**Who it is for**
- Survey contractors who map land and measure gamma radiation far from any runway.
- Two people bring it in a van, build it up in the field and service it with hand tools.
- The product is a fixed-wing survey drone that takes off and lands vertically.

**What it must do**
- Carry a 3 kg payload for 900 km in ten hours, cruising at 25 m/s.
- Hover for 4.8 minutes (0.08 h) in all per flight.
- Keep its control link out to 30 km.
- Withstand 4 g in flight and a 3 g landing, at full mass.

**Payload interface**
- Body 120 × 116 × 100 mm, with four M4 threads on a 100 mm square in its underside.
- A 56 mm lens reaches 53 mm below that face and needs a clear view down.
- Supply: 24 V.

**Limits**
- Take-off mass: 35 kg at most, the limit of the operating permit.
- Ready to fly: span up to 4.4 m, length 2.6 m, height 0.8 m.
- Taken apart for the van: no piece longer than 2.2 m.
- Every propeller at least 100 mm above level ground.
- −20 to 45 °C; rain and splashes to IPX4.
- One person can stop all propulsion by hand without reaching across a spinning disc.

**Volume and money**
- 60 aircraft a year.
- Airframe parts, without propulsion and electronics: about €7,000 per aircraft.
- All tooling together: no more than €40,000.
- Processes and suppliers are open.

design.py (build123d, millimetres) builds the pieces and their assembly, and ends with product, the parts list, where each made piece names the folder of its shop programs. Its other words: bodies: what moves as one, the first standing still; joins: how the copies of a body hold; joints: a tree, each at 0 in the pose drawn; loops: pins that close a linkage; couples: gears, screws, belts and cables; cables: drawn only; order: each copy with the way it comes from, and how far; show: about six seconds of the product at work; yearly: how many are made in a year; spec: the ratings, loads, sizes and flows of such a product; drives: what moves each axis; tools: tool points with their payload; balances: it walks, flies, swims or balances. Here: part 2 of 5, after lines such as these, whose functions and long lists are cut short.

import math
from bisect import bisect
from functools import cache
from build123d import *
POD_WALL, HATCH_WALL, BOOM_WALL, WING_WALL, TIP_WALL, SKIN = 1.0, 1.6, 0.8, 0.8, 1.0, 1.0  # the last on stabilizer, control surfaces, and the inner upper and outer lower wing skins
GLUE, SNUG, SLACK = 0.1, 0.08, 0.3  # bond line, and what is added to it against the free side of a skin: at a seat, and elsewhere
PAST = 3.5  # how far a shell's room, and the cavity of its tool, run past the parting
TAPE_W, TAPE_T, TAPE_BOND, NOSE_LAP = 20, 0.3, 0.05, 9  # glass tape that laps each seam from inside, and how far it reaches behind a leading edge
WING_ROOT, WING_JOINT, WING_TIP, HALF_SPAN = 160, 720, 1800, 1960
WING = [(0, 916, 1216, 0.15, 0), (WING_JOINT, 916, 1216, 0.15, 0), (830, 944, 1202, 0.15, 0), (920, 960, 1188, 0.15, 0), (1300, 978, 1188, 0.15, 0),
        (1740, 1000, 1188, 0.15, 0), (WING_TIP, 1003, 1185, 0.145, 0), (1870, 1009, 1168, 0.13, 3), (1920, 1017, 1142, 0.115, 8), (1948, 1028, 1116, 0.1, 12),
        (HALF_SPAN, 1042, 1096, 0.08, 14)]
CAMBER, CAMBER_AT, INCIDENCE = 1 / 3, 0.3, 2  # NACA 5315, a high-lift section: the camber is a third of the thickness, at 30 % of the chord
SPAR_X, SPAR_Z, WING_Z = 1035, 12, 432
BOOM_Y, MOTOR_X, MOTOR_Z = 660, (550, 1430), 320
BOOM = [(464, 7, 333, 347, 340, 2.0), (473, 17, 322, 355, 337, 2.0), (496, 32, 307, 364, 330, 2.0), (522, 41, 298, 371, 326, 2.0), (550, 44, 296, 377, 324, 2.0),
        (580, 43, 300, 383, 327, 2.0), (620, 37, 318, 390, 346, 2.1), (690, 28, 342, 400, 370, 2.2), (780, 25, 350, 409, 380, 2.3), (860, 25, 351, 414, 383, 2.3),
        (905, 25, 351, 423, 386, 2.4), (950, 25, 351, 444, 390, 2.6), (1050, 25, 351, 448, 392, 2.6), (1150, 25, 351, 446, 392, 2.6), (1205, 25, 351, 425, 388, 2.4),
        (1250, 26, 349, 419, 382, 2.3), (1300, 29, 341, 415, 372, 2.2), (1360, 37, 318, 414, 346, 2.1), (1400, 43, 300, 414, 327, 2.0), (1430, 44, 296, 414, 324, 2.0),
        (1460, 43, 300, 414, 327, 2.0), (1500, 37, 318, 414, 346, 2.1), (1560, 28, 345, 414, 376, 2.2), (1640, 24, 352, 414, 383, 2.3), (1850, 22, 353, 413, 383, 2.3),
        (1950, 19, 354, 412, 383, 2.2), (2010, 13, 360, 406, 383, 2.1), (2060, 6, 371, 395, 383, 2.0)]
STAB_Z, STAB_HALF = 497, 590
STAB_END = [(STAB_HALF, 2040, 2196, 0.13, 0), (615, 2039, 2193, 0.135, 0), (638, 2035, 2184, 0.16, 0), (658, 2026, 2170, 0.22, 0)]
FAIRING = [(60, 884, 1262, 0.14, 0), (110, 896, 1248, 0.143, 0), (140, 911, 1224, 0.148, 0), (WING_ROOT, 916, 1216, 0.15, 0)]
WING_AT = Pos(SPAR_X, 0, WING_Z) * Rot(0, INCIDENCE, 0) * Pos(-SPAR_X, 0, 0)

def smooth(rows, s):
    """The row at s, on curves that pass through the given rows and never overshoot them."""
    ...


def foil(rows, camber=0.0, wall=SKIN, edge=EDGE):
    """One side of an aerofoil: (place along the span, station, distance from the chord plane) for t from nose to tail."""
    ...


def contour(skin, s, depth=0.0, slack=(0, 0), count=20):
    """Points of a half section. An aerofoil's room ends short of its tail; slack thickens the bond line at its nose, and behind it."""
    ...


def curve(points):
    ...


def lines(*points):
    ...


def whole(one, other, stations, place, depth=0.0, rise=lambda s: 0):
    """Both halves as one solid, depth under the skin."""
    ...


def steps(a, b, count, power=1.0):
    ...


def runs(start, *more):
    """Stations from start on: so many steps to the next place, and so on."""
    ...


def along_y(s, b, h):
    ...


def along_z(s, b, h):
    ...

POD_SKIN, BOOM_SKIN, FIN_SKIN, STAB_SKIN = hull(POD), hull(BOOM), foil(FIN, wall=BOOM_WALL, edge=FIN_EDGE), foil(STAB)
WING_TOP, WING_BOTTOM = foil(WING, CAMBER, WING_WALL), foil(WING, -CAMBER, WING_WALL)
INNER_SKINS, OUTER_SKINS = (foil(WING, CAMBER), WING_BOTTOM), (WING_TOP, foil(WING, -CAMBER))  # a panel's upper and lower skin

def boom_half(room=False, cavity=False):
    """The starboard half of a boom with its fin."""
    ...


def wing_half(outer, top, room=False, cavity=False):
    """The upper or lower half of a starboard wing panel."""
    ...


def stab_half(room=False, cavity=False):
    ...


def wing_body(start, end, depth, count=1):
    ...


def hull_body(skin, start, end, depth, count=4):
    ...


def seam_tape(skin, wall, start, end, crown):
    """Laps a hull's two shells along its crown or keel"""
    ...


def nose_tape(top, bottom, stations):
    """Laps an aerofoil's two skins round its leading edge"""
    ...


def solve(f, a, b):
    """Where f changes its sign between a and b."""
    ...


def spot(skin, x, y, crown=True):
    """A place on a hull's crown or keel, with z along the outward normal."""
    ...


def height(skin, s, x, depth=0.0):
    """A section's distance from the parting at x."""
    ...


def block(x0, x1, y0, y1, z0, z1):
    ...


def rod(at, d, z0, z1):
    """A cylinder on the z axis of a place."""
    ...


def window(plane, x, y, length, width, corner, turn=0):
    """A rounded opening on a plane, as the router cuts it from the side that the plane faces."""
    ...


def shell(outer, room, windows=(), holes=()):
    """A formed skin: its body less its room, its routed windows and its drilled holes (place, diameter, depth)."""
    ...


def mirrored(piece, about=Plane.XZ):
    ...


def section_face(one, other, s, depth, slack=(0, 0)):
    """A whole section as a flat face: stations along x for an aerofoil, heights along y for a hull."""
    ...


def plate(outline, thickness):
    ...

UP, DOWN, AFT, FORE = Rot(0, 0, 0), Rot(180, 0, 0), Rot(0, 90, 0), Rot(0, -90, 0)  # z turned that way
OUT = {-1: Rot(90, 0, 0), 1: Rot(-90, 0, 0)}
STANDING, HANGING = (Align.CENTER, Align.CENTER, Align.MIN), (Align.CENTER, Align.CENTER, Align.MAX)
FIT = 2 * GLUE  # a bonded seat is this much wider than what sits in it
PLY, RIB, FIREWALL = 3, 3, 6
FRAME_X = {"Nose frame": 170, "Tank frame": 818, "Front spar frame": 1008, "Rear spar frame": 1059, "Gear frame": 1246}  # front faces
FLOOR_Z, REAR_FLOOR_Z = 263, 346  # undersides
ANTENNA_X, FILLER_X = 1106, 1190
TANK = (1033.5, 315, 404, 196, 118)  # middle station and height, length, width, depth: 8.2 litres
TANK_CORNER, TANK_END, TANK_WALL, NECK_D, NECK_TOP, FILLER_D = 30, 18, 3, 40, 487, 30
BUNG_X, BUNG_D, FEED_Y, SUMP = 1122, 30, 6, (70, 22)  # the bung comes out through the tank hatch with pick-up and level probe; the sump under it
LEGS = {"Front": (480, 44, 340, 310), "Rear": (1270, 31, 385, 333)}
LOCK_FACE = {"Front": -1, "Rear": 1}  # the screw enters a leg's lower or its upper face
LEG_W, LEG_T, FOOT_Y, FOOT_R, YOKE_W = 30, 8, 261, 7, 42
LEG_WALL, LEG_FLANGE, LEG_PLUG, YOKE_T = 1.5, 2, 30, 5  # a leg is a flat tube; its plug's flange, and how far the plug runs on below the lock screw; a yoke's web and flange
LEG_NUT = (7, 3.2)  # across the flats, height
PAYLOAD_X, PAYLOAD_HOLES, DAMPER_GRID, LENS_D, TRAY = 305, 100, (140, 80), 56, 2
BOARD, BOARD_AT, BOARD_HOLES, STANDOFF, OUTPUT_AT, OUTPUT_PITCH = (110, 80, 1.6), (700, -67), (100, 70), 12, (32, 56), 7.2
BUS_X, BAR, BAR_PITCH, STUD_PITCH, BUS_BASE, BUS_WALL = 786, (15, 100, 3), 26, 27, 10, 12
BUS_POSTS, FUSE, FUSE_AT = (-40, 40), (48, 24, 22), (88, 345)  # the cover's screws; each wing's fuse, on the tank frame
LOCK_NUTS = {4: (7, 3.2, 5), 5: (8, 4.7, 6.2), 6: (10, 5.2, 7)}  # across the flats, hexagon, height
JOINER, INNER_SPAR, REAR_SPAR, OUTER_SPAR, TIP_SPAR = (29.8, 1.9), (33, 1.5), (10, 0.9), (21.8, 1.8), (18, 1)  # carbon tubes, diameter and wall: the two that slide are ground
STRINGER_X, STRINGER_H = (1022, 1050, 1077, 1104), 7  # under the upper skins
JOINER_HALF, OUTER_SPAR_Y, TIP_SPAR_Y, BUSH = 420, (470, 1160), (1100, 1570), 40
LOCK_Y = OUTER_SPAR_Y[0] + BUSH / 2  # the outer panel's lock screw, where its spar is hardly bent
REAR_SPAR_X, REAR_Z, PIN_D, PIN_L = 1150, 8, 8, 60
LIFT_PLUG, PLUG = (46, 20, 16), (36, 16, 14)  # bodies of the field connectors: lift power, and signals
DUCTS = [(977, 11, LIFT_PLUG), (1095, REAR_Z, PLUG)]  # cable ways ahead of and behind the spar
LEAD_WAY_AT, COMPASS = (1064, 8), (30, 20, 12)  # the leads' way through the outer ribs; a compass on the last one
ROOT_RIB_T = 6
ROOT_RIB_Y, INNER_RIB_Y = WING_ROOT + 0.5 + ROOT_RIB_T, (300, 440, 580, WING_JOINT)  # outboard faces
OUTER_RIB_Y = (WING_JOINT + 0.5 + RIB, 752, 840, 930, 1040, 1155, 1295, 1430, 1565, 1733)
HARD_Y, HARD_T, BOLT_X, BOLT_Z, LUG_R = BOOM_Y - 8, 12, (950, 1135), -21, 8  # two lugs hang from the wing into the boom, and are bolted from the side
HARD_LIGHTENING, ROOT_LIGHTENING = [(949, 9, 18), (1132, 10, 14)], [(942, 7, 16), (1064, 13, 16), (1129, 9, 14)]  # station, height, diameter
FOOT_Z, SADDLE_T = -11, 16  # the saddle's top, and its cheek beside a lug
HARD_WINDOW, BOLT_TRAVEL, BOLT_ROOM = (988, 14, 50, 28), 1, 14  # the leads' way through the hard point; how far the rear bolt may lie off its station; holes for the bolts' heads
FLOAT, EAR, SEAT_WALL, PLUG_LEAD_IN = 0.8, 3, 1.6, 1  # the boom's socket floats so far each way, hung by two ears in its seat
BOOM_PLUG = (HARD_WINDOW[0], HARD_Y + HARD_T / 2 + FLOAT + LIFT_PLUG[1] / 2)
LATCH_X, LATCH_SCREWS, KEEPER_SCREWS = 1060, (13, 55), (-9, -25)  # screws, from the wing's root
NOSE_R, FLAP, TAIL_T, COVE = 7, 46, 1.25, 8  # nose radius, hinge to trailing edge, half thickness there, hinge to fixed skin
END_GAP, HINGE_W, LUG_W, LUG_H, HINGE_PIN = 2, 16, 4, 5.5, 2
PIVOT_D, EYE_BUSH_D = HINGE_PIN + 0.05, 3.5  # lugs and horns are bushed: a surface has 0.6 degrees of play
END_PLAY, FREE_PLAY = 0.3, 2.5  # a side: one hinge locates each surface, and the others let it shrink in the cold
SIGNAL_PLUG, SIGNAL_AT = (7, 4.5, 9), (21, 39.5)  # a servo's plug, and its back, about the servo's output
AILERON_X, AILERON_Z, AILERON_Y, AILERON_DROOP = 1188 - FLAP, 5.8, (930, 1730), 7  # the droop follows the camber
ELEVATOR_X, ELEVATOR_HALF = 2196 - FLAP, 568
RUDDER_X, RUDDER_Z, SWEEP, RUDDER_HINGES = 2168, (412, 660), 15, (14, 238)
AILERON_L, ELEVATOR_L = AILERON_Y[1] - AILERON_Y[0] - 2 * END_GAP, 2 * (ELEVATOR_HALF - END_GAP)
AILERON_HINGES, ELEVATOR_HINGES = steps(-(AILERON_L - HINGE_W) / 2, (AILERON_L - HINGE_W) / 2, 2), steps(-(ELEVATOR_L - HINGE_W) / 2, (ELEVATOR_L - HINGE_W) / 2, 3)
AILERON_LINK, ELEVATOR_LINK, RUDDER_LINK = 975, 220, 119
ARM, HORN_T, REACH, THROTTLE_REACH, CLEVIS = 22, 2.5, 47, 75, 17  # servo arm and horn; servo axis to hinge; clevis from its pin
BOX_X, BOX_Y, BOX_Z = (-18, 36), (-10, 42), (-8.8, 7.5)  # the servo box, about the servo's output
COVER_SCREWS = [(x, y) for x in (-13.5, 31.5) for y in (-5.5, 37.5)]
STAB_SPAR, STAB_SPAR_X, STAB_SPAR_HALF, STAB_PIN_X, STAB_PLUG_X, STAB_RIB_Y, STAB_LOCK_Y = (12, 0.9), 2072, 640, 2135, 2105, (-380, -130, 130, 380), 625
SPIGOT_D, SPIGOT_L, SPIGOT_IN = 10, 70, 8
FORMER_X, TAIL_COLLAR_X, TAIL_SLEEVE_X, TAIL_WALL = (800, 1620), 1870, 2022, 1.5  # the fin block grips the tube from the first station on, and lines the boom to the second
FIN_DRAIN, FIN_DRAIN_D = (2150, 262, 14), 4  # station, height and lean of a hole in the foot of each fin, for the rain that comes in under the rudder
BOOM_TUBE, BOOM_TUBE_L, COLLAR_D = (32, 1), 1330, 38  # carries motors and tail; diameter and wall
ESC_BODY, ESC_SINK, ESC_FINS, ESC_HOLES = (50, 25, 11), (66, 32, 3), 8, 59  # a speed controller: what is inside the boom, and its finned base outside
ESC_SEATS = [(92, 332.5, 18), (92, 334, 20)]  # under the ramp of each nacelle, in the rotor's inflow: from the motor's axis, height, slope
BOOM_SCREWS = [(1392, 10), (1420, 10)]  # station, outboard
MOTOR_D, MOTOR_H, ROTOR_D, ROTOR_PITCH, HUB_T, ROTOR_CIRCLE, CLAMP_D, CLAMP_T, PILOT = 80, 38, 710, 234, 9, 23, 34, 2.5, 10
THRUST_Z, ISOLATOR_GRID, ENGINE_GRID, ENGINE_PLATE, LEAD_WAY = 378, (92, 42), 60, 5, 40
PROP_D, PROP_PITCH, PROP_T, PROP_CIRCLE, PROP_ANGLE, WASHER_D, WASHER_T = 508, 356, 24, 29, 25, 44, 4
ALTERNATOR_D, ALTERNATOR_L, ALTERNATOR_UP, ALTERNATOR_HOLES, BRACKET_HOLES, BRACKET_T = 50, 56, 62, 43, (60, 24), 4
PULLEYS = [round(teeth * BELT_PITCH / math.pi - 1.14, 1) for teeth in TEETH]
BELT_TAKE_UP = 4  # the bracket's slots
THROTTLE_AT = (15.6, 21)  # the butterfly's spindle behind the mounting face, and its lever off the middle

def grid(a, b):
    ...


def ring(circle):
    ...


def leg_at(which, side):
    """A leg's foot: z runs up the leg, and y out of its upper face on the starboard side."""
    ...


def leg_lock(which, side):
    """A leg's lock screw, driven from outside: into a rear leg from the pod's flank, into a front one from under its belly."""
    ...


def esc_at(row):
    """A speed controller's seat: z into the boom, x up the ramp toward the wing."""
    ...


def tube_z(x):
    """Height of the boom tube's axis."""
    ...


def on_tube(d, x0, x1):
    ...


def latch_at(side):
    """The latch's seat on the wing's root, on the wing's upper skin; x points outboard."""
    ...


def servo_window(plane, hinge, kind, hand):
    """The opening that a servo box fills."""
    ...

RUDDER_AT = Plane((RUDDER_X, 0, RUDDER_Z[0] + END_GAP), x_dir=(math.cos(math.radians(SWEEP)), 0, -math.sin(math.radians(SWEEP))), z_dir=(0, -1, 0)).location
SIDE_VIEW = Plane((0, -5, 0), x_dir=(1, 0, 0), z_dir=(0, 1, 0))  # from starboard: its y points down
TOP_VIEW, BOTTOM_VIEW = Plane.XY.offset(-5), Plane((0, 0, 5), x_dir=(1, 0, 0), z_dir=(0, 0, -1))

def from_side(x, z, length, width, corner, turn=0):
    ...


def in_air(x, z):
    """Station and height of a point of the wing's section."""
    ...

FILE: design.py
def make_spar_carrier():
    """Two cheeks on a channel, which pass the joiner's load into the spar frames"""
    x0, x1 = FRAME_X["Front spar frame"] + PLY + GLUE, FRAME_X["Rear spar frame"] - GLUE
    with BuildPart() as carrier:
        add(hull_body(POD_SKIN, x0 - 5, x1 + 5, POD_WALL + GLUE, 2))
        add(block(x0, x1, -94, 94, 414, 500), mode=Mode.INTERSECT)
        add([block(x0 + 3, x1 - 3, -82, 82, 417, 500), block(x0 - 1, x1 + 1, -82, 82, 430, 500), rod(WING_AT * Pos(SPAR_X, 0, SPAR_Z) * OUT[1], JOINER[0] + FIT, -100, 100)], mode=Mode.SUBTRACT)
    return carrier.part


def yoke(which, top, tie):
    """Two leg sockets and the T-beam between them, seated in the pod's belly"""
    x, splay, length, _ = LEGS[which]
    on_leg = lambda side, z: (side * (FOOT_Y - (z - FOOT_R) * math.tan(math.radians(splay))), z)
    with BuildPart() as part:
        with BuildSketch(Plane.YZ.offset(x)):
            Polygon(on_leg(-1, top - 46), on_leg(1, top - 46), on_leg(1, top - 4), on_leg(-1, top - 4), align=None)
        extrude(amount=YOKE_T / 2, both=True)
        add(block(x - YOKE_W / 2 + GLUE, x + YOKE_W / 2 - GLUE, -tie, tie, top - YOKE_T, top))
        for side in (-1, 1):
            add(leg_at(which, side) * block(-YOKE_W / 2 + GLUE, YOKE_W / 2 - GLUE, -12, 12, 250, length + 30))
        add(block(x - 30, x + 30, -150, 150, top, 500), mode=Mode.SUBTRACT)
        add(hull_body(POD_SKIN, x - 25, x + 25, POD_WALL + GLUE, 2), mode=Mode.INTERSECT)
        for side in (-1, 1):
            with BuildSketch(Plane(leg_at(which, side))):
                RectangleRounded(LEG_W + 0.3, LEG_T + 0.3, 3)
            extrude(amount=length, mode=Mode.SUBTRACT)
            add([rod(leg_lock(which, side), 4.5, -21 + 3, 0), rod(leg_lock(which, side), 8.5, 0, 50)], mode=Mode.SUBTRACT)
    return part.part


def make_front_yoke():
    return yoke("Front", FLOOR_Z - GLUE, 40)


def make_rear_yoke():
    return yoke("Rear", REAR_FLOOR_Z - GLUE, 60)


def leg_section(inset=0.0):
    with BuildSketch() as section:
        RectangleRounded(LEG_W - 2 * inset, LEG_T - 2 * inset, 3 - inset)
    return section.sketch


def leg(which):
    length, lock = LEGS[which][2:]
    with BuildPart() as strut:
        extrude(leg_section(), length - LEG_FLANGE)
        extrude(leg_section(LEG_WALL), length, mode=Mode.SUBTRACT)
        add(rod(Pos(0, 0, lock) * OUT[1], 4.5, -LEG_T, LEG_T), mode=Mode.SUBTRACT)
    return strut.part


def leg_nut(which):
    """Where a leg's nut bears in its plug, z pointing away from the lock screw's head."""
    return Pos(0, 0, LEGS[which][3]) * OUT[-LOCK_FACE[which]] * Pos(0, 0, LEG_T / 2 - LEG_WALL - GLUE - LEG_NUT[1])


def leg_plug(which):
    """Fills a leg where the yoke grips it, and traps the lock screw's nut"""
    length, lock = LEGS[which][2:]
    with BuildPart() as plug:
        extrude(Plane.XY.offset(length) * leg_section(LEG_WALL + GLUE), lock - LEG_PLUG - length)
        extrude(Plane.XY.offset(length) * leg_section(), -LEG_FLANGE)
        ends = plug.edges().group_by(Axis.Z)
        chamfer([*ends[0], *ends[-1]], LEAD_IN)
        with BuildSketch(Plane(leg_nut(which))):
            RegularPolygon((LEG_NUT[0] + 0.4) / 2, 6, major_radius=False)
        extrude(amount=LEG_T, mode=Mode.SUBTRACT)
        add(rod(leg_nut(which), 4.5, -LEG_T, 0), mode=Mode.SUBTRACT)
    return plug.part


def make_front_leg():
    return leg("Front")


def make_rear_leg():
    return leg("Rear")


def make_front_leg_plug():
    return leg_plug("Front")


def make_rear_leg_plug():
    return leg_plug("Rear")


def make_foot():
    with BuildPart() as cap:
        with BuildSketch(Plane.YZ):
            Circle(FOOT_R)
            Rectangle(2 * FOOT_R, 20, align=(Align.CENTER, Align.MIN))
        extrude(amount=LEG_W / 2 + 3, both=True)
        fillet(cap.faces().filter_by(Axis.X).edges().filter_by(lambda e: e.center().Z < 19), 2.5)
        with BuildSketch():
            RectangleRounded(LEG_W, LEG_T, 3)
        extrude(amount=21, mode=Mode.SUBTRACT)
    return cap.part


def tank_body(inset=0):
    """The tank, about its middle, with its filler neck and its sump"""
    _, z, length, width, depth = TANK
    with BuildPart() as tank:
        Box(length - 2 * inset, width - 2 * inset, depth - 2 * inset)
        fillet(tank.edges().filter_by(Axis.X), TANK_CORNER - inset)
        fillet(tank.faces().filter_by(Axis.X).edges(), TANK_END - inset)
        with Locations((FILLER_X - TANK[0], 0, 0)):
            Cylinder(NECK_D / 2 - inset, NECK_TOP - z - inset, align=STANDING)
        with Locations((BUNG_X - TANK[0], 0, 0)):
            Cylinder(SUMP[0] / 2 - inset, depth / 2 + SUMP[1] - inset, align=HANGING)
        fillet([*tank.edges().group_by(Axis.Z)[-1], *tank.edges().group_by(Axis.Z)[0]], 6 - inset)
        fillet([e for e in tank.edges().filter_by(GeomType.CIRCLE) if abs(abs(e.center().Z) - depth / 2 + inset) < 0.01], 4 + inset)
    return tank.part


def tank_holes():
    return [(Pos(FILLER_X - TANK[0], 0, NECK_TOP - TANK[1]), FILLER_D, 9), (Pos(BUNG_X - TANK[0], 0, TANK[4] / 2), BUNG_D, 8)]


def make_tank():
    return shell(tank_body(), tank_body(TANK_WALL), (), tank_holes())


FEATHER = 0.9  # a fairing's edge on the pod is left this thick


@cache
def make_root_fairing_right():
    """Blends the wing into the pod; in the wing's chord plane."""
    top, bottom, ys = foil(FAIRING, CAMBER), foil(FAIRING, -CAMBER), steps(FAIRING[0][0], WING_ROOT, 6)
    room, seat = whole(top, bottom, [*ys[:-1], WING_ROOT - 4], along_y, 2), latch_at(1)
    on_pod = lambda x: solve(lambda y: height(POD_SKIN, *in_air(x, height(top, y, x) - FEATHER), -GLUE) - y, 70, 150)
    rim = [(x, on_pod(x), -20) for x in steps(920, 1200, 14)]
    with BuildPart() as fairing:
        add(whole(top, bottom, ys, along_y))
        with BuildSketch(Plane(seat)):
            with Locations((-17, 0)):
                RectangleRounded(32, 26, 8)
        extrude(amount=-5)
        add(seat * block(-34, 1, -14, 14, 0, 9), mode=Mode.SUBTRACT)
        add([room & block(x0, x1, 0, 200, -40, 60) for x0, x1 in ((900, 1014), (LATCH_X + 16, 1140))], mode=Mode.SUBTRACT)  # solid under the keeper's seat
        add(WING_AT.inverse() * hull_body(POD_SKIN, 860, 1290, -GLUE, 8), mode=Mode.SUBTRACT)
        extrude(Face(Wire([curve(rim), *lines(rim[-1], (1200, 50, -20), (920, 50, -20), rim[0])])), 80, dir=(0, 0, 1), mode=Mode.SUBTRACT)
        with BuildSketch(Plane.XZ.offset(-WING_ROOT)):
            with Locations((SPAR_X, SPAR_Z)):
                Circle((JOINER[0] + FIT) / 2)
            with Locations((REAR_SPAR_X, REAR_Z)):
                Circle((PIN_D + FIT) / 2)
            for x, z, size in DUCTS:
                with Locations((x, z)):
                    RectangleRounded(size[0] + FIT, size[1] + FIT, 4)
        extrude(amount=100, mode=Mode.SUBTRACT)
        add([rod(seat * Pos(x, 0, 0), 2.3, -10, 1) for x in KEEPER_SCREWS], mode=Mode.SUBTRACT)
    return fairing.part


def make_root_fairing_left():
    return mirrored(make_root_fairing_right())


def make_payload_tray():
    with BuildSketch() as outline:
        RectangleRounded(DAMPER_GRID[0] + 18, PAYLOAD_HOLES + 16, 10)
        RectangleRounded(116, 80, 16, mode=Mode.SUBTRACT)
        with Locations(*grid(*DAMPER_GRID), *grid(PAYLOAD_HOLES, PAYLOAD_HOLES)):  # payload face: four M4 on a 100 square
            Circle(2.25, mode=Mode.SUBTRACT)
    return plate(outline.sketch, TRAY)


def make_bus_base():
    """Keeps the two bus bars apart, and their nuts from turning"""
    with BuildPart() as base:
        Box(BAR_PITCH + BAR[0] + 4, BAR[1] + 4, BUS_BASE, align=(Align.CENTER, Align.CENTER, Align.MIN))
        fillet(base.edges().filter_by(Axis.Z), 3)
        Box(3, BAR[1] + 4, BUS_BASE + BUS_WALL, align=STANDING)
        with Locations(*((0, y) for y in BUS_POSTS)):
            Cylinder(3.5, BUS_BASE + BUS_WALL, align=STANDING)
        add([rod(Pos(0, y, BUS_BASE + BUS_WALL), 2.3, -10, 0) for y in BUS_POSTS], mode=Mode.SUBTRACT)
        with BuildSketch(Plane.XY.offset(BUS_BASE)):
            with GridLocations(BAR_PITCH, STUD_PITCH, 2, 3):
                RegularPolygon((LOCK_NUTS[5][0] + 0.4) / 2, 6, major_radius=False)
        extrude(amount=-LOCK_NUTS[5][2] - 0.2, mode=Mode.SUBTRACT)
        with GridLocations(BAR_PITCH, STUD_PITCH, 2, 3):
            Cylinder(2.75, 40, mode=Mode.SUBTRACT)
        with GridLocations(BAR_PITCH, BAR[1] - 12, 2, 2):
            Cylinder(1.15, 40, mode=Mode.SUBTRACT)
    return base.part


def make_bus_cover():
    """Shuts in the bars and their terminals; only the sleeved barrels come through"""
    with BuildPart() as cover:
        with BuildSketch(Plane.XY.offset(BUS_BASE - 3)):
            RectangleRounded(BAR_PITCH + BAR[0] + 7.6, BAR[1] + 7.6, 4.8)
        extrude(amount=BUS_WALL + 4.5)
        with BuildSketch(Plane.XY.offset(BUS_BASE - 3)):
            RectangleRounded(BAR_PITCH + BAR[0] + 4.6, BAR[1] + 4.6, 3.3)
        extrude(amount=BUS_WALL + 3, mode=Mode.SUBTRACT)
        with Locations((0, BARREL)), GridLocations(BAR_PITCH, STUD_PITCH, 2, 3):
            Hole(4.6)
        with Locations(*((0, y) for y in BUS_POSTS)):
            Hole(1.7)
    return cover.part


def make_bus_bar():
    with BuildSketch() as outline:
        RectangleRounded(*BAR[:2], 3)
        with GridLocations(0, STUD_PITCH, 1, 3):
            Circle(2.75, mode=Mode.SUBTRACT)
        with GridLocations(0, BAR[1] - 12, 1, 2):
            Circle(1.6, mode=Mode.SUBTRACT)
    return plate(outline.sketch, BAR[2])


def make_avionics_board():
    with BuildSketch() as outline:
        RectangleRounded(*BOARD[:2], 3)
        with Locations(*grid(*BOARD_HOLES)):
            Circle(1.6, mode=Mode.SUBTRACT)
    return plate(outline.sketch, BOARD[2])


def engine_plate_holes():
    return [*((x, y, 6.6) for x, y in grid(*ISOLATOR_GRID)), *((x, y, 5.5) for x, y in grid(ENGINE_GRID, ENGINE_GRID)),
            *((THROTTLE_AT[1] - y, x - THROTTLE_REACH, 3.2) for x, y in COVER_SCREWS)]


def make_engine_plate():
    with BuildSketch() as outline:
        RectangleRounded(116, 104, 32)
        with Locations((THROTTLE_AT[1] - sum(BOX_Y) / 2, -68)):
            Rectangle(58, 56)  # seat of the throttle servo
        fillet(outline.vertices().group_by(Axis.Y)[0], 6)
        RectangleRounded(56, 42, 14, mode=Mode.SUBTRACT)  # air for the carburettor
        with Locations((0, LEAD_WAY)):
            Circle(7, mode=Mode.SUBTRACT)
        for x, y, d in engine_plate_holes():  # engine face: four M5 on a 60 square
            with Locations((x, y)):
                Circle(d / 2, mode=Mode.SUBTRACT)
    return plate(outline.sketch, ENGINE_PLATE)


def make_alternator_bracket():
    with BuildSketch() as outline:
        with BuildSketch(mode=Mode.PRIVATE) as eyes:
            with Locations((0, ALTERNATOR_UP)):
                Circle(ALTERNATOR_D / 2 + 2)
            with Locations(*((k * BRACKET_HOLES[0] / 2, BRACKET_HOLES[1]) for k in (-1, 1))):
                Circle(6 + BELT_TAKE_UP / 2)
        make_hull(eyes.sketch.edges())
        Circle(22, mode=Mode.SUBTRACT)
        with Locations((0, ALTERNATOR_UP)):
            Circle(PULLEYS[1] / 2 + 2.5, mode=Mode.SUBTRACT)
            with GridLocations(ALTERNATOR_HOLES, 0, 2, 1):
                Circle(1.7, mode=Mode.SUBTRACT)
        with Locations(*((k * BRACKET_HOLES[0] / 2, BRACKET_HOLES[1]) for k in (-1, 1))):
            SlotCenterToCenter(BELT_TAKE_UP, 4.5, rotation=90, mode=Mode.SUBTRACT)
    return plate(outline.sketch, BRACKET_T)


def clamp_plate(d, thickness, circle, hole):
    with BuildPart() as disc:
        Cylinder(d / 2, thickness, align=(Align.CENTER, Align.CENTER, Align.MIN))
        chamfer(disc.edges().group_by(Axis.Z)[-1], 0.5)
        Hole((PILOT + 0.2) / 2)
        with Locations(*ring(circle)):
            Hole(hole / 2)
    return disc.part


def make_propeller_washer():
    return clamp_plate(WASHER_D, WASHER_T, PROP_CIRCLE, 5.5)  # hub: 10 pilot, four M5 on a 29 circle


def make_rotor_clamp():
    return clamp_plate(CLAMP_D, CLAMP_T, ROTOR_CIRCLE, 3.4)  # hub: 10 pilot, four M3 on a 23 circle


# ---------------------------------------------------------------- wing: starboard pieces, in its chord plane
AILERON_HINGE = {side: Pos(AILERON_X, side * AILERON_LINK, AILERON_Z) * DOWN for side in (-1, 1)}  # x aft, z toward the horn
ELEVATOR_HINGE = Pos(ELEVATOR_X, ELEVATOR_LINK, 0) * DOWN


def view_of(top):
    return TOP_VIEW if top else BOTTOM_VIEW


def notch(plane, hinge_x, y0, y1):
    """Where a fixed skin makes way for its control surface."""
    return window(plane, hinge_x - COVE + 50, plane.y_dir.Y * (y0 + y1) / 2, 100, y1 - y0, 2.3)


def wing_windows(outer, top):
    plane = view_of(top)
    if outer:
        return [notch(plane, AILERON_X, *AILERON_Y), *([] if top else [servo_window(plane, AILERON_HINGE[1], "aileron", -1)])]
    return [] if top else [*(window(plane, x, -HARD_Y, 2 * LUG_R + 9, HARD_T + 4, 3.2) for x in BOLT_X),
                            window(plane, BOOM_PLUG[0], -BOOM_PLUG[1], *(v + 2 * FLOAT + 0.6 for v in LIFT_PLUG[:2]), 4.2)]


def wing_holes(outer, top):
    if outer:
        return []
    return [(latch_at(1) * Pos(x, 0, 0), 3.2, 3) for x in LATCH_SCREWS] if top else [(Pos(SPAR_X, LOCK_Y, -height(WING_BOTTOM, 400, SPAR_X)) * DOWN, 9, 3)]


@cache
def wing_skin(outer, top):
    return shell(wing_half(outer, top), wing_half(outer, top, True), wing_windows(outer, top), wing_holes(outer, top))


def make_inner_upper_skin_right():
    return wing_skin(False, True)


def make_inner_lower_skin_right():
    return wing_skin(False, False)


def make_outer_upper_skin_right():
    return wing_skin(True, True)


def make_outer_lower_skin_right():
    return wing_skin(True, False)


def make_inner_upper_skin_left():
    return mirrored(wing_skin(False, True))


def make_inner_lower_skin_left():
    return mirrored(wing_skin(False, False))


def make_outer_upper_skin_left():
    return mirrored(wing_skin(True, True))


def make_outer_lower_skin_left():
    return mirrored(wing_skin(True, False))


def make_inner_nose_tape():
    return nose_tape(*INNER_SKINS, [WING_ROOT + 1, WING_JOINT - 1])


@cache
def make_outer_nose_tape_right():
    return nose_tape(*OUTER_SKINS, runs(WING_JOINT + 1, 2, 740, 13, 1000, 13, 1720, 2, WING_TIP - 18))


def make_outer_nose_tape_left():
    return mirrored(make_outer_nose_tape_right())


@cache
def make_wing_tip_right():
    with BuildPart() as tip:
        add(wing_body(WING_TIP + GLUE, HALF_SPAN, 0, 24))
        add(wing_body(WING_TIP - 14, WING_TIP + 3, WING_WALL + GLUE + SLACK, 2) & block(900, 1165, 0, 2000, -30, 30))  # spigot
        add(wing_body(WING_TIP + 2, 1945, TIP_WALL, 20) & block(900, 1165, 0, 2000, -30, 30), mode=Mode.SUBTRACT)
        add(wing_body(WING_TIP - 16, WING_TIP + 6, WING_WALL + GLUE + SLACK + TIP_WALL, 2) & block(900, 1155, 0, 2000, -30, 30), mode=Mode.SUBTRACT)
    return tip.part


def make_wing_tip_left():
    return mirrored(make_wing_tip_right())


def stringer_top(y, x):
    skin = (OUTER_SKINS if y > WING_JOINT else INNER_SKINS)[0]
    return min(height(skin, y, x + k * RIB / 2, skin.wall + GLUE + SNUG / 2) for k in (-1, 1))


def rib_outline(one, other, s, end, holes=(), ducts=(), slack=(SNUG, SLACK), stringers=(), taped=True):
    """A rib inside the skins from behind the nose tape to station end, with round holes (x, z, d), cable ways (x, z, plug) and notches for stringers"""
    with BuildSketch() as outline:
        add(section_face(one, other, s, one.wall + GLUE, slack))
        with Locations((end, 0)):
            Rectangle(200, 100, align=(Align.MIN, Align.CENTER), mode=Mode.SUBTRACT)
        if taped:
            with Locations((one(s, 0)[1] + NOSE_LAP + 3, 0)):
                Rectangle(20, 100, align=(Align.MAX, Align.CENTER), mode=Mode.SUBTRACT)
        for x, z, d in holes:
            with Locations((x, z)):
                Circle(d / 2, mode=Mode.SUBTRACT)
        for x, z, size in ducts:
            with Locations((x, z)):
                RectangleRounded(size[0] + FIT, size[1] + FIT, 4, mode=Mode.SUBTRACT)
        for x in stringers:
            with Locations((x, stringer_top(s, x) - STRINGER_H - GLUE)):
                Rectangle(RIB + FIT, 20, align=(Align.CENTER, Align.MIN), mode=Mode.SUBTRACT)
    return outline.sketch


SPAR_HOLES = [(SPAR_X, SPAR_Z, INNER_SPAR[0] + FIT), (REAR_SPAR_X, REAR_Z, REAR_SPAR[0] + FIT)]


def root_rib_outline():
    """Takes the pod's pitching moment from the incidence pin, past the plugs' windows, into spar and skins.
    The spars locate it, and it has a thick line of toughened epoxy to both skins, which shrink more than it does"""
    return rib_outline(*INNER_SKINS, 400, 1200, SPAR_HOLES + ROOT_LIGHTENING, DUCTS, (SLACK, SLACK))


def make_root_rib():
    with BuildPart() as rib:
        extrude(root_rib_outline(), ROOT_RIB_T, dir=(0, 0, 1))
    return rib.part


def make_inner_rib():
    return plate(rib_outline(*INNER_SKINS, 400, 1200, SPAR_HOLES, DUCTS, (SLACK, SNUG), STRINGER_X), RIB)

def outer_rib(k):
    y = OUTER_RIB_Y[k - 1]
    holes = [(SPAR_X, SPAR_Z, (OUTER_SPAR if y < OUTER_SPAR_Y[1] else TIP_SPAR)[0] + FIT)] if y < TIP_SPAR_Y[1] else [(1105, 9, 10)]
    holes += [(REAR_SPAR_X, REAR_Z, PIN_D + FIT), (*DUCTS[0][:2], 24)] if k < 3 else [(*LEAD_WAY_AT, 11)] * (y < TIP_SPAR_Y[1])
    end = AILERON_X - COVE - RIB - GLUE if AILERON_Y[0] < y < AILERON_Y[1] else smooth(WING, y)[2] - 14
    with BuildSketch() as outline:
        add(rib_outline(*OUTER_SKINS, y, end, holes, DUCTS[1:] * (k < 3), (SLACK, SNUG), STRINGER_X * (1 < k < len(OUTER_RIB_Y))))
    return plate(outline.sketch, RIB)


def make_outer_rib_1():
    return outer_rib(1)


def make_outer_rib_2():
    return outer_rib(2)


def make_outer_rib_3():
    return outer_rib(3)


def make_outer_rib_4():
    return outer_rib(4)


def make_outer_rib_5():
    return outer_rib(5)


def make_outer_rib_6():
    return outer_rib(6)


def make_outer_rib_7():
    return outer_rib(7)


def make_outer_rib_8():
    return outer_rib(8)


def make_outer_rib_9():
    return outer_rib(9)


def make_outer_rib_10():
    return outer_rib(10)


def stringer(x, ys):
    """Bonded in the ribs' notches and along the upper skin, whose panels then stay smooth to about 3 g"""
    top = [(y, stringer_top(y, x)) for y in ys]
    with BuildSketch() as outline:
        Polygon(*((y, z - STRINGER_H) for y, z in top), *top[::-1], align=None)
    return plate(outline.sketch, RIB)


def make_inner_stringer():
    with BuildSketch() as outline:
        Rectangle(HARD_Y - HARD_T / 2 - ROOT_RIB_Y - 2 * GLUE, STRINGER_H, align=(Align.MIN, Align.MAX))
    return plate(outline.sketch, RIB)


STRINGER_Y = runs(OUTER_RIB_Y[0] + GLUE, 2, 752, 6, 840, 6, 930, 5, 1040, 1, 1155, 1, 1295, 2, 1565, 1, OUTER_RIB_Y[-1] - RIB - GLUE)


def make_front_stringer():
    return stringer(STRINGER_X[0], STRINGER_Y)


def make_middle_stringer():
    return stringer(STRINGER_X[1], STRINGER_Y)


def make_third_stringer():
    return stringer(STRINGER_X[2], STRINGER_Y)


def make_rear_stringer():
    return stringer(STRINGER_X[3], STRINGER_Y)


def web(upper, lower, hinges, z):
    """The rear spar that closes a cove, with a seat for each hinge lug"""
    with BuildSketch() as outline:
        Polygon(*lower, *upper[::-1], align=None)
        with Locations(*((y, z) for y in hinges)):
            Rectangle(LUG_W + FIT, LUG_H + FIT, mode=Mode.SUBTRACT)
    return plate(outline.sketch, RIB)


def make_aileron_spar():
    """It stands on the lower skin and is bonded to both from end to end, so that the wing is a closed box ahead of the aileron."""
    ys, x = steps(AILERON_Y[0] + GLUE, AILERON_Y[1] - GLUE, 8), AILERON_X - COVE
    upper, lower = [(y, height(WING_TOP, y, x, WING_WALL + GLUE + SNUG)) for y in ys], [(y, -height(WING_BOTTOM, y, x - RIB / 2, SKIN)) for y in ys]
    return web(upper, lower, [sum(AILERON_Y) / 2 + y for y in AILERON_HINGES], AILERON_Z)


def tube(size, length, holes=(), lead_in=()):
    """Along z from 0; holes (place, diameter) pierce the wall on the -y side; lead_in: the ends whose outside is chamfered."""
    with BuildPart() as part:
        with BuildSketch():
            Circle(size[0] / 2)
            Circle(size[0] / 2 - size[1], mode=Mode.SUBTRACT)
        extrude(amount=length)
        for end in lead_in:
            chamfer(part.edges().filter_by(GeomType.CIRCLE).group_by(Axis.Z)[end].sort_by(SortBy.RADIUS)[-1], LEAD_IN)
        for z, d in holes:
            add(rod(Pos(0, 0, z) * OUT[-1], d, 0, size[0]), mode=Mode.SUBTRACT)
    return part.part


PANEL, LEAD_IN, LEAD_ENDS = WING_JOINT - WING_ROOT - 0.5, 0.6, {"Wing joiner": (0, -1), "Outer spar": (0,)}
# Tubes: size, length, cross holes. The wing's are carbon, bought cut and drilled; a glass scrim in each bond keeps aluminium off them
TUBES = {"Wing joiner": (JOINER, 2 * JOINER_HALF, ()), "Inner spar": (INNER_SPAR, PANEL, [(LOCK_Y - WING_ROOT - 0.5, 4.5)]), "Rear spar": (REAR_SPAR, PANEL, ()),
         "Outer spar": (OUTER_SPAR, OUTER_SPAR_Y[1] - OUTER_SPAR_Y[0], [(BUSH / 2, 4.5)]), "Tip spar": (TIP_SPAR, TIP_SPAR_Y[1] - TIP_SPAR_Y[0], ()),
         "Stabilizer spar": (STAB_SPAR, 2 * STAB_SPAR_HALF, [(STAB_SPAR_HALF + k * STAB_LOCK_Y, 3.4) for k in (-1, 1)])}


def make_wing_joiner():
    return tube(*TUBES["Wing joiner"], lead_in=LEAD_ENDS["Wing joiner"])


def make_inner_spar():
    return tube(*TUBES["Inner spar"])


def make_rear_spar():
    return tube(*TUBES["Rear spar"])


def make_outer_spar():
    return tube(*TUBES["Outer spar"], lead_in=LEAD_ENDS["Outer spar"])


def make_tip_spar():
    return tube(*TUBES["Tip spar"])


def make_stabilizer_spar():
    return tube(*TUBES["Stabilizer spar"])


BUSH_D, BUSH_BORE = INNER_SPAR[0] - 2 * INNER_SPAR[1] - FIT, OUTER_SPAR[0] + 0.1


def make_spar_bush():
    with BuildPart() as bush:  # both are bonded in on one ground mandrel, the inner one pinned through the lock screw's hole
        add(tube((BUSH_D, (BUSH_D - BUSH_BORE) / 2), BUSH))
        chamfer(bush.edges().filter_by(GeomType.CIRCLE), 0.5)
        add(rod(Pos(0, 0, BUSH / 2) * OUT[-1], 4.5, 0, BUSH_D), mode=Mode.SUBTRACT)
    return bush.part


def tapped_pin(d, length, station, thread):
    """A round bar along z with a thread across it."""
    with BuildPart() as pin:
        Cylinder(d / 2, length, align=(Align.CENTER, Align.CENTER, Align.MIN))
        chamfer(pin.edges().filter_by(GeomType.CIRCLE), 0.8)
        add(rod(Pos(0, 0, station) * OUT[1], thread, -d, d), mode=Mode.SUBTRACT)
    return pin.part


SPAR_PLUG = (TIP_SPAR[0], BUSH, BUSH / 2, 4)  # in the outer spar's end, for its M4 lock screw


def make_spar_plug():
    return tapped_pin(*SPAR_PLUG)


def hard_point_outline():
    """A rib with two lugs that reach through the lower skin into the boom"""
    with BuildSketch() as outline:
        add(rib_outline(*INNER_SKINS, 400, 1164, slack=(SLACK, SNUG)))
        with Locations((BOLT_X[0] - 14, 0)):
            Rectangle(60, 80, align=(Align.MAX, Align.CENTER), mode=Mode.SUBTRACT)
        with Locations(*((x, BOLT_Z / 2) for x in BOLT_X)):
            SlotCenterToCenter(-BOLT_Z, 2 * LUG_R, rotation=90)
        fillet([v for v in outline.vertices() if min(abs(v.X - x) for x in BOLT_X) < LUG_R + 1 and BOLT_Z + 1 < v.Y < 0], 3.4)
        for x, z, d in SPAR_HOLES + HARD_LIGHTENING:
            with Locations((x, z)):
                Circle(d / 2, mode=Mode.SUBTRACT)
        with Locations(HARD_WINDOW[:2]):
            SlotOverall(*HARD_WINDOW[2:], mode=Mode.SUBTRACT)
        with Locations((1089, 11)):
            SlotOverall(60, 20, mode=Mode.SUBTRACT)
    return outline.sketch


def make_boom_hard_point():
    with BuildPart() as rib:
        extrude(hard_point_outline(), HARD_T, dir=(0, 0, 1))
        add([rod(Pos(x, BOLT_Z, 0), 6, 0, HARD_T) for x in BOLT_X], mode=Mode.SUBTRACT)  # boom joint: two M6, 185 apart
    return rib.part


def make_socket_seat():
    """About the face where the boom's plug meets its socket. The socket slides in from the side, which the hard point then shuts; an arch locates the seat in the hard point's window"""
    x, y, top = LIFT_PLUG[0] / 2 + FLOAT, LIFT_PLUG[1] / 2 + FLOAT, 0.5 + LIFT_PLUG[2]
    with BuildPart() as seat:
        add(block(-x - EAR - SEAT_WALL, x + EAR + SEAT_WALL, GLUE - y, y + SEAT_WALL, top - EAR - 5, top + 2.5))
        with BuildSketch(Plane.XZ.offset(y - 2.5)):
            with Locations((0, HARD_WINDOW[1] - FOOT_Z)):
                SlotOverall(*(v - FIT for v in HARD_WINDOW[2:]))
                SlotOverall(*(v - FIT - 2 * SEAT_WALL for v in HARD_WINDOW[2:]), mode=Mode.SUBTRACT)
        extrude(amount=8.5)
        add([block(-x, x, -y - 7, y, 0, top + 0.2), block(-x - EAR, x + EAR, -y - 7, y, top - EAR, top + 0.2), block(-15, 15, -y - 1, y - 4, top, top + 4)], mode=Mode.SUBTRACT)
    return seat.part


def make_latch_block():
    """Backs the skin under a root latch"""
    with BuildPart() as backing:
        add(wing_body(WING_ROOT + 7, WING_ROOT + sum(LATCH_SCREWS) - 7, SKIN + FIT))
        add(block(LATCH_X - 7, LATCH_X + 7, 0, 400, 22, 50), mode=Mode.INTERSECT)
        add([rod(latch_at(1) * Pos(x, 0, 0), 2.3, -20, 0) for x in LATCH_SCREWS], mode=Mode.SUBTRACT)
    return backing.part


# ---------------------------------------------------------------- control surfaces, about their hinge line y
def flap_edge(inset):
    """Nose radius, the point where the flank leaves the nose, and the flank's end."""
    r, lean = NOSE_R - inset, math.asin((NOSE_R - TAIL_T) / FLAP)
    end = FLAP - (0.6 if not inset else inset + 12 * max(inset - SKIN, 0))
    return r, (r * math.sin(lean), r * math.cos(lean)), (end, (r - end * math.sin(lean)) / math.cos(lean))


def flap_half(length, room=False, cavity=False):
    r, shoulder, end = flap_edge(SKIN * room)
    seam = 0 if room or cavity else SNUG
    with BuildPart() as body:
        with BuildSketch(Plane.XZ):
            with BuildLine():
                RadiusArc((-r, seam), shoulder, r)
                Polyline(shoulder, end, *[(FLAP, seam)] * (not room), *[((end[0] if room else FLAP) + 0.3, -PAST), (-r - 0.3, -PAST)] * (room or cavity), (-r, seam))
            make_face()
        extrude(amount=length / 2 + 4 * room + 7 * cavity, both=True)
    return body.part


def flap_body(y0, y1, inset=0.0, end=FLAP):
    r, (sx, sz), (ex, ez) = flap_edge(inset)
    with BuildPart() as body:
        with BuildSketch(Plane.XZ.offset(-y0)):
            with BuildLine():
                ThreePointArc((sx, -sz), (-r, 0), (sx, sz))
                Polyline((sx, sz), (ex, ez), (ex, -ez), (sx, -sz))
            make_face()
        extrude(amount=y0 - y1)
        split(bisect_by=Plane.YZ.offset(end), keep=Keep.BOTTOM)
    return body.part


def flap_windows(hinges):
    return [window(TOP_VIEW, -12, y, 20, LUG_W + 2 * FREE_PLAY + 1, 2.1) for y in hinges]


def make_aileron_skin():
    return shell(flap_half(AILERON_L), flap_half(AILERON_L, True), flap_windows(AILERON_HINGES))


def make_elevator_skin():
    return shell(flap_half(ELEVATOR_L), flap_half(ELEVATOR_L, True), flap_windows(ELEVATOR_HINGES))


def hinge_fork(y, play):
    return block(-NOSE_R - 1, 4.5, y - LUG_W / 2 - play, y + LUG_W / 2 + play, -NOSE_R - 1, NOSE_R + 1)


def hinge_rib(play):
    with BuildPart() as rib:
        add(flap_body(-HINGE_W / 2, HINGE_W / 2, SKIN + GLUE, 40))
        add([hinge_fork(0, play), rod(OUT[1], HINGE_PIN + 0.1, -HINGE_W, HINGE_W)], mode=Mode.SUBTRACT)
    return rib.part


def make_hinge_rib():
    return hinge_rib(END_PLAY)


def make_floating_hinge_rib():
    return hinge_rib(FREE_PLAY)


def make_hinge_lug():
    with BuildPart() as lug:
        with BuildSketch(Plane.XZ):
            Circle(3.2)
            Rectangle(COVE + RIB + 2.5, LUG_H, align=(Align.MAX, Align.CENTER))
            Circle((EYE_BUSH_D + FIT) / 2, mode=Mode.SUBTRACT)
        extrude(amount=LUG_W / 2, both=True)
        chamfer(lug.faces().sort_by(Axis.X)[0].edges(), 0.6)
    return lug.part


def make_rudder():
    """Its ends are level while its hinge is swept."""
    level, length = RUDDER_AT.inverse(), RUDDER_HINGES[1] + RUDDER_HINGES[0]
    with BuildPart() as rudder:
        add(flap_body(-20, 290))
        add(level * block(2100, 2400, -20, 20, RUDDER_Z[0] + END_GAP, RUDDER_Z[1] - END_GAP), mode=Mode.INTERSECT)
        add(flap_body(RUDDER_HINGES[0] + 12, RUDDER_HINGES[1] - 12, SKIN, 38), mode=Mode.SUBTRACT)
        add([rod(Pos(0, y, 0) * FORE, 5, 0, 10) for y in (40, length - 40)], mode=Mode.SUBTRACT)  # lets the powder out
        add([hinge_fork(y, play) for y, play in zip(RUDDER_HINGES, (END_PLAY, FREE_PLAY))], mode=Mode.SUBTRACT)
        add([rod(OUT[1], HINGE_PIN + 0.1, -20, RUDDER_HINGES[0] + 8), rod(OUT[1], HINGE_PIN + 0.1, RUDDER_HINGES[1] - 8, 290)], mode=Mode.SUBTRACT)
    return rudder.part


def make_horn():
    _, shoulder, end = flap_edge(0)
    flank = lambda x, up: (x, shoulder[1] + (x - shoulder[0]) * (end[1] - shoulder[1]) / (end[0] - shoulder[0]) + up)
    with BuildPart() as horn:
        with BuildSketch(Plane.XZ):
            Polygon(flank(2, GLUE), flank(22, GLUE), flank(22, 1.6), flank(2, 1.6), align=None)
        extrude(amount=6, both=True)
        with BuildSketch(Plane.XZ):
            Polygon(flank(2, 1), flank(20, 1), (6, 15), (2.9, ARM), (-2.9, ARM - 0.5), align=None)
            with Locations((0, ARM)):
                Circle(3)
                Circle((EYE_BUSH_D + FIT) / 2, mode=Mode.SUBTRACT)
        extrude(amount=HORN_T / 2, both=True)
    return horn.part


def box_outline():
    with BuildSketch() as outline:
        with Locations((sum(BOX_X) / 2, sum(BOX_Y) / 2)):
            RectangleRounded(BOX_X[1] - BOX_X[0], BOX_Y[1] - BOX_Y[0], 4)
    return outline.sketch


@cache
def make_servo_box_a():
    """The servo is pushed in between four crush ribs, with its lugs in two slots, and the cover clamps it. The wall behind its plug keeps that in, and is slotted for the lead."""
    x, back = SIGNAL_AT
    with BuildPart() as box:
        extrude(Plane.XY.offset(BOX_Z[0]) * box_outline(), BOX_Z[1] - BOX_Z[0])
        add([block(-9.2, 27.2, 4.3, 36.7, -7.5, 9), block(-15.3, 33.3, 8.8, 11.7, -7.5, 9), block(-10.5, 20, -7, 4.3, -7.5, 9),
             block(-16.5, -10.7, 14, 33, -7.5, 9), block(28.7, 34.5, 14, 33, -7.5, 9), block(x - 4, x + 4, 36, back + 0.4, -3.5, 9), block(x - 2, x + 2, 36, 43, -3.5, 9)], mode=Mode.SUBTRACT)
        add([rod(Pos(x, y, BOX_Z[1]), 1.7, -8, 1) for x, y in COVER_SCREWS], mode=Mode.SUBTRACT)
        add([rod(Pos(x, y, BOX_Z[0]), 2.3, 0, 9) for x, y in COVER_SCREWS], mode=Mode.SUBTRACT)  # to screw it to the engine plate
        add([rod(Pos(x, y, 0), 1.2, -7.5, 6) for x in (-9.58, 27.58) for y in (16, 31)])  # drawn as crushed
    return box.part


def make_servo_box_b():
    return mirrored(make_servo_box_a())


COVER_T = 1


def make_servo_cover():
    with BuildSketch() as outline:
        add(box_outline())
        SlotOverall(23, 4.5, mode=Mode.SUBTRACT)
        with Locations(*COVER_SCREWS):
            Circle(1.2, mode=Mode.SUBTRACT)
    return plate(outline.sketch, COVER_T)


def pushrod_length(reach):
    return reach - 2 * CLEVIS + 12


def pushrod(reach):
    with BuildPart() as stud:  # M3
        Cylinder(1.5, pushrod_length(reach), align=(Align.CENTER, Align.CENTER, Align.MAX))
    return stud.part


def make_pushrod():
    return pushrod(REACH)


def make_throttle_rod():
    return pushrod(THROTTLE_REACH + 1)


# ---------------------------------------------------------------- stabilizer, in its chord plane
def stab_windows(top):
    plane = view_of(top)
    return [notch(plane, ELEVATOR_X, -ELEVATOR_HALF, ELEVATOR_HALF), *([] if top else [servo_window(plane, ELEVATOR_HINGE, "elevator", -1)])]


def make_stabilizer_upper_skin():
    return shell(stab_half(), stab_half(True), stab_windows(True))


def make_stabilizer_lower_skin():
    return shell(stab_half().mirror(Plane.XY), stab_half(True).mirror(Plane.XY), stab_windows(False))


def make_stabilizer_nose_tape():
    return nose_tape(STAB_SKIN, STAB_SKIN, [-ELEVATOR_HALF + 1, ELEVATOR_HALF - 1])


def make_stabilizer_rib():
    return plate(rib_outline(STAB_SKIN, STAB_SKIN, 0, ELEVATOR_X - COVE - RIB - GLUE, [(STAB_SPAR_X, 0, STAB_SPAR[0] + FIT), (STAB_PLUG_X, 0, 11)], slack=(SLACK, SNUG)), RIB)


def make_elevator_spar():
    h, y = height(STAB_SKIN, 0, ELEVATOR_X - COVE, SKIN + FIT), ELEVATOR_HALF - GLUE
    return web([(-y, h), (y, h)], [(-y, -h), (y, -h)], ELEVATOR_HINGES, 0)


def fin_body(z0, z1, depth):
    return whole(FIN_SKIN, FIN_SKIN, steps(z0, z1, 4), along_z, depth)


@cache
def make_stabilizer_end_right():
    skin = foil(STAB_END)
    with BuildPart() as end:
        add(whole(skin, skin, steps(STAB_HALF + GLUE, STAB_END[-1][0], 6), along_y))
        add(whole(STAB_SKIN, STAB_SKIN, [ELEVATOR_HALF + GLUE, STAB_HALF + 3], along_y, SKIN + FIT) & block(2000, 2184, 0, 700, -20, 20))  # spigot
        add(Pos(0, BOOM_Y, -STAB_Z) * fin_body(STAB_Z - 30, STAB_Z + 30, -GLUE), mode=Mode.SUBTRACT)
        add(block(2084, 2126, 560, 624, -5, 5), mode=Mode.SUBTRACT)
        add([rod(Pos(x, 0, 0) * OUT[1], d, start, BOOM_Y) for x, d, start in ((STAB_SPAR_X, STAB_SPAR[0] + FIT, 560), (STAB_PLUG_X, 8 + FIT, 600), (STAB_PIN_X, 4.2, 630))], mode=Mode.SUBTRACT)
        add([rod(Pos(STAB_SPAR_X, STAB_LOCK_Y, 0) * DOWN, d, z, 20) for d, z in ((3.4, 0), (6.5, 7.5))], mode=Mode.SUBTRACT)
    return end.part


def make_stabilizer_end_left():
    return mirrored(make_stabilizer_end_right())


TAIL_SPIGOT = (SPIGOT_D, SPIGOT_L, SPIGOT_IN + BOOM_Y - STAB_LOCK_Y, 3)  # with an M3 for the stabilizer's screw


def make_tail_spigot():
    return tapped_pin(*TAIL_SPIGOT)


# ---------------------------------------------------------------- booms: starboard pieces, about the boom's middle plane
RUDDER_HINGE = {1: RUDDER_AT * Pos(0, RUDDER_LINK, 0), -1: RUDDER_AT * Pos(0, RUDDER_LINK, 0) * DOWN}
FIN_WAYS = [(STAB_SPAR_X, SPIGOT_D + FIT), (STAB_PLUG_X, 8 + FIT), (STAB_PIN_X, 4 + FIT)]


def esc_mouth(row):
    """Where the ramp of a nacelle makes way for the speed controller's fins"""
    middle = (esc_at(row) * Pos(-4.5, 0, -15)).position
    return from_side(middle.X, middle.Z, ESC_SINK[0] + 21, 30, 5.2, ESC_SEATS[row][2] * (2 * row - 1))


def boom_windows(inner):
    """What is routed out of the starboard half of a boom; inner, that half faces the stabilizer."""
    seat = curve([(x, -z, 0) for x, z in (in_air(x, -h - 0.45) for x, h in contour(WING_BOTTOM, 400)[2:])])
    front, back = seat @ 0 - (seat % 0) * 15, seat @ 1 + (seat % 1) * 15  # it runs out into the air at both ends
    pylon = Face(Wire([seat, *lines(seat @ 1, back, (back.X, -470, 0), (front.X, -470, 0), front, seat @ 0)]))
    run = math.tan(math.radians(SWEEP))
    corner = lambda z: (RUDDER_X - COVE / math.cos(math.radians(SWEEP)) + run * (z - RUDDER_Z[0] - END_GAP), -z)
    with BuildSketch() as cove:
        Polygon(corner(RUDDER_Z[0]), corner(RUDDER_Z[1]), (2320, -RUDDER_Z[1]), (2320, -RUDDER_Z[0]), align=None)
        fillet(cove.vertices(), 2.1)
    cuts = [(SIDE_VIEW, pylon), (SIDE_VIEW, cove.sketch.face()), *(from_side(x, MOTOR_Z - 25, 260, 50, 8) for x in MOTOR_X), esc_mouth(0), esc_mouth(1)]
    return cuts + [servo_window(SIDE_VIEW, RUDDER_HINGE[-1], "rudder", -1)] * inner


def bolt_at(x, side):
    """Where a boom bolt's head bears, z pointing outboard along it."""
    return WING_AT * Pos(x, side * (HARD_Y + HARD_T / 2 + SADDLE_T + SLEEVE[2]), BOLT_Z) * OUT[side]


def boom_holes(inner):
    if inner:
        on_fin = lambda x, z, lean=0: Pos(x, height(FIN_SKIN, z, x), z) * Rot(-lean, 0, 0) * OUT[1]
        return [*((on_fin(x, STAB_Z), d, 4) for x, d in FIN_WAYS), (on_fin(*FIN_DRAIN), FIN_DRAIN_D, 3)]
    keys = [Pos(0, -BOOM_Y, 0) * bolt_at(x, 1) for x in BOLT_X]
    return [*((at * Pos(0, 0, 7), BOLT_ROOM, 6) for at in keys), *((spot(BOOM_SKIN, x, y), 3.2, 3) for x, y in BOOM_SCREWS)]


@cache
def boom_shell(inner):
    return shell(boom_half(), boom_half(True), boom_windows(inner), boom_holes(inner))


def make_boom_outer_shell_right():
    return boom_shell(False)


def make_boom_inner_shell_right():
    return mirrored(boom_shell(True))


def make_boom_outer_shell_left():
    return mirrored(boom_shell(False))


def make_boom_inner_shell_left():
    return boom_shell(True)


def make_boom_tube():
    return tube(BOOM_TUBE, BOOM_TUBE_L)


BOOM_TAPES = {"Front boom crown tape": (645, 890, True), "Front boom keel tape": (700, 1285, False), "Rear boom crown tape": (1432, TAIL_COLLAR_X - 2, True), "Rear boom keel tape": (1520, TAIL_COLLAR_X - 2, False)}


def boom_tape(name):
    return seam_tape(BOOM_SKIN, BOOM_WALL, *BOOM_TAPES[name])


def make_front_boom_crown_tape():
    return boom_tape("Front boom crown tape")


def make_front_boom_keel_tape():
    return boom_tape("Front boom keel tape")


def make_rear_boom_crown_tape():
    return boom_tape("Rear boom crown tape")


def make_rear_boom_keel_tape():
    return boom_tape("Rear boom keel tape")


def lead_z(x):
    """Height of the leads' way between the boom tube and the crown."""
    return (tube_z(x) + BOOM_TUBE[0] / 2 + smooth(BOOM, x)[3] - BOOM_WALL) / 2 - 1


def boom_former(x):
    """Ties the shells to the tube, with flats that clear the seam tapes and a way for the leads"""
    keel, crown = smooth(BOOM, x)[2:4]
    with BuildSketch() as outline:
        add(section_face(BOOM_SKIN, BOOM_SKIN, x + RIB * (x > 1500), BOOM_WALL + GLUE + SNUG))
        with Locations((0, (keel + crown) / 2)):
            Rectangle(60, crown - keel - 2 * (BOOM_WALL + 2.5), mode=Mode.INTERSECT)
        with Locations((0, tube_z(x + RIB / 2))):
            Circle((BOOM_TUBE[0] + FIT) / 2, mode=Mode.SUBTRACT)
            if x < 1500:
                Rectangle(18, 40, align=(Align.CENTER, Align.MAX), mode=Mode.SUBTRACT)
        with Locations((0, lead_z(x))):
            SlotOverall(*((20, 8) if x < 1500 else (11, 4.5)), mode=Mode.SUBTRACT)
    return plate(outline.sketch, RIB)


def make_front_former():
    return boom_former(FORMER_X[0])


def make_middle_former():
    return boom_former(FORMER_X[1])


@cache
def make_boom_saddle_right():
    """Two collars on the boom tube, each under a block that takes a lug of the wing and its bolt's sleeve; a deck between them holds the plug"""
    wing, bore = Pos(0, -BOOM_Y, 0) * WING_AT, BOOM_TUBE[0] + FIT
    across = lambda x0, x1, half, z0: wing * block(x0, x1, BOOM_Y - half, BOOM_Y + half, z0, FOOT_Z)
    with BuildPart() as saddle:
        add([across(BOLT_X[0], BOLT_X[1], 40, FOOT_Z - 6), across(BOLT_X[0], BOOM_PLUG[0] + 31, 40, FOOT_Z - 12)])
        for x in BOLT_X:
            add([across(x - 14, x + 14, 40, BOLT_Z - 12), across(x - 14, x + 14, 8, BOLT_Z - 40), on_tube(COLLAR_D, x - 20, x + 20)])
        add(hull_body(BOOM_SKIN, 920, 1170, BOOM_WALL + GLUE + SNUG, 20), mode=Mode.INTERSECT)
        over_tape = block(922, 1168, -TAPE_W / 2 - 1.5, TAPE_W / 2 + 1.5, 340, 366) - hull_body(BOOM_SKIN, 920, 1170, BOOM_WALL + 2 * TAPE_T, 20)
        add([on_tube(bore, 900, 1200), over_tape], mode=Mode.SUBTRACT)
        for x, travel in zip(BOLT_X, (0, BOLT_TRAVEL)):  # the front lug locates the boom, and the rear one finds its own station
            head, reach = Pos(0, -BOOM_Y, 0) * bolt_at(x, 1), LUG_R + 0.3 + travel
            add(wing * block(x - reach, x + reach, HARD_Y - HARD_T / 2 - 0.4, HARD_Y + HARD_T / 2 + 0.2, BOLT_Z - LUG_R - 0.3, 0), mode=Mode.SUBTRACT)
            for d, start, end in ((SLEEVE[0] + FIT, -SADDLE_T - 4, 0), (SLEEVE[1] + 0.4, -SLEEVE[2], 20)):
                with BuildSketch(Plane(head).offset(start)):
                    SlotCenterToCenter(2 * travel, d) if travel else Circle(d / 2)
                extrude(amount=end - start, mode=Mode.SUBTRACT)
        with BuildSketch(Plane(wing)):
            with Locations(BOOM_PLUG):
                RectangleRounded(LIFT_PLUG[0] + FIT, LIFT_PLUG[1] + FIT, 4)
            with Locations((1070, BOOM_Y)):
                RectangleRounded(92, 32, 8)
        extrude(amount=-32, mode=Mode.SUBTRACT)
    return saddle.part


def make_boom_saddle_left():
    return mirrored(make_boom_saddle_right())


SLEEVE = (10, 14, 2, 6.4)  # body, flange, flange thickness, bore


def make_saddle_sleeve():
    with BuildPart() as sleeve:
        Cylinder(SLEEVE[1] / 2, SLEEVE[2], align=(Align.CENTER, Align.CENTER, Align.MIN))
        Cylinder(SLEEVE[0] / 2, SLEEVE[2] + SADDLE_T, align=(Align.CENTER, Align.CENTER, Align.MIN))
        chamfer(sleeve.edges().group_by(Axis.Z)[-1], 0.5)
        Hole(SLEEVE[3] / 2)
    return sleeve.part


def sleeve_outline(d):
    with BuildSketch() as outline:
        SlotCenterToCenter(2 * BOLT_TRAVEL, d)
    return outline.sketch


def make_slotted_sleeve():
    """Takes the rear bolt: the sintered saddle holds its 185 to 0.55 only"""
    with BuildPart() as sleeve:
        extrude(sleeve_outline(SLEEVE[1]), SLEEVE[2])
        extrude(sleeve_outline(SLEEVE[0]), SLEEVE[2] + SADDLE_T)
        chamfer(sleeve.edges().group_by(Axis.Z)[-1], 0.5)
        extrude(sleeve_outline(SLEEVE[3]), SLEEVE[2] + SADDLE_T, mode=Mode.SUBTRACT)
    return sleeve.part
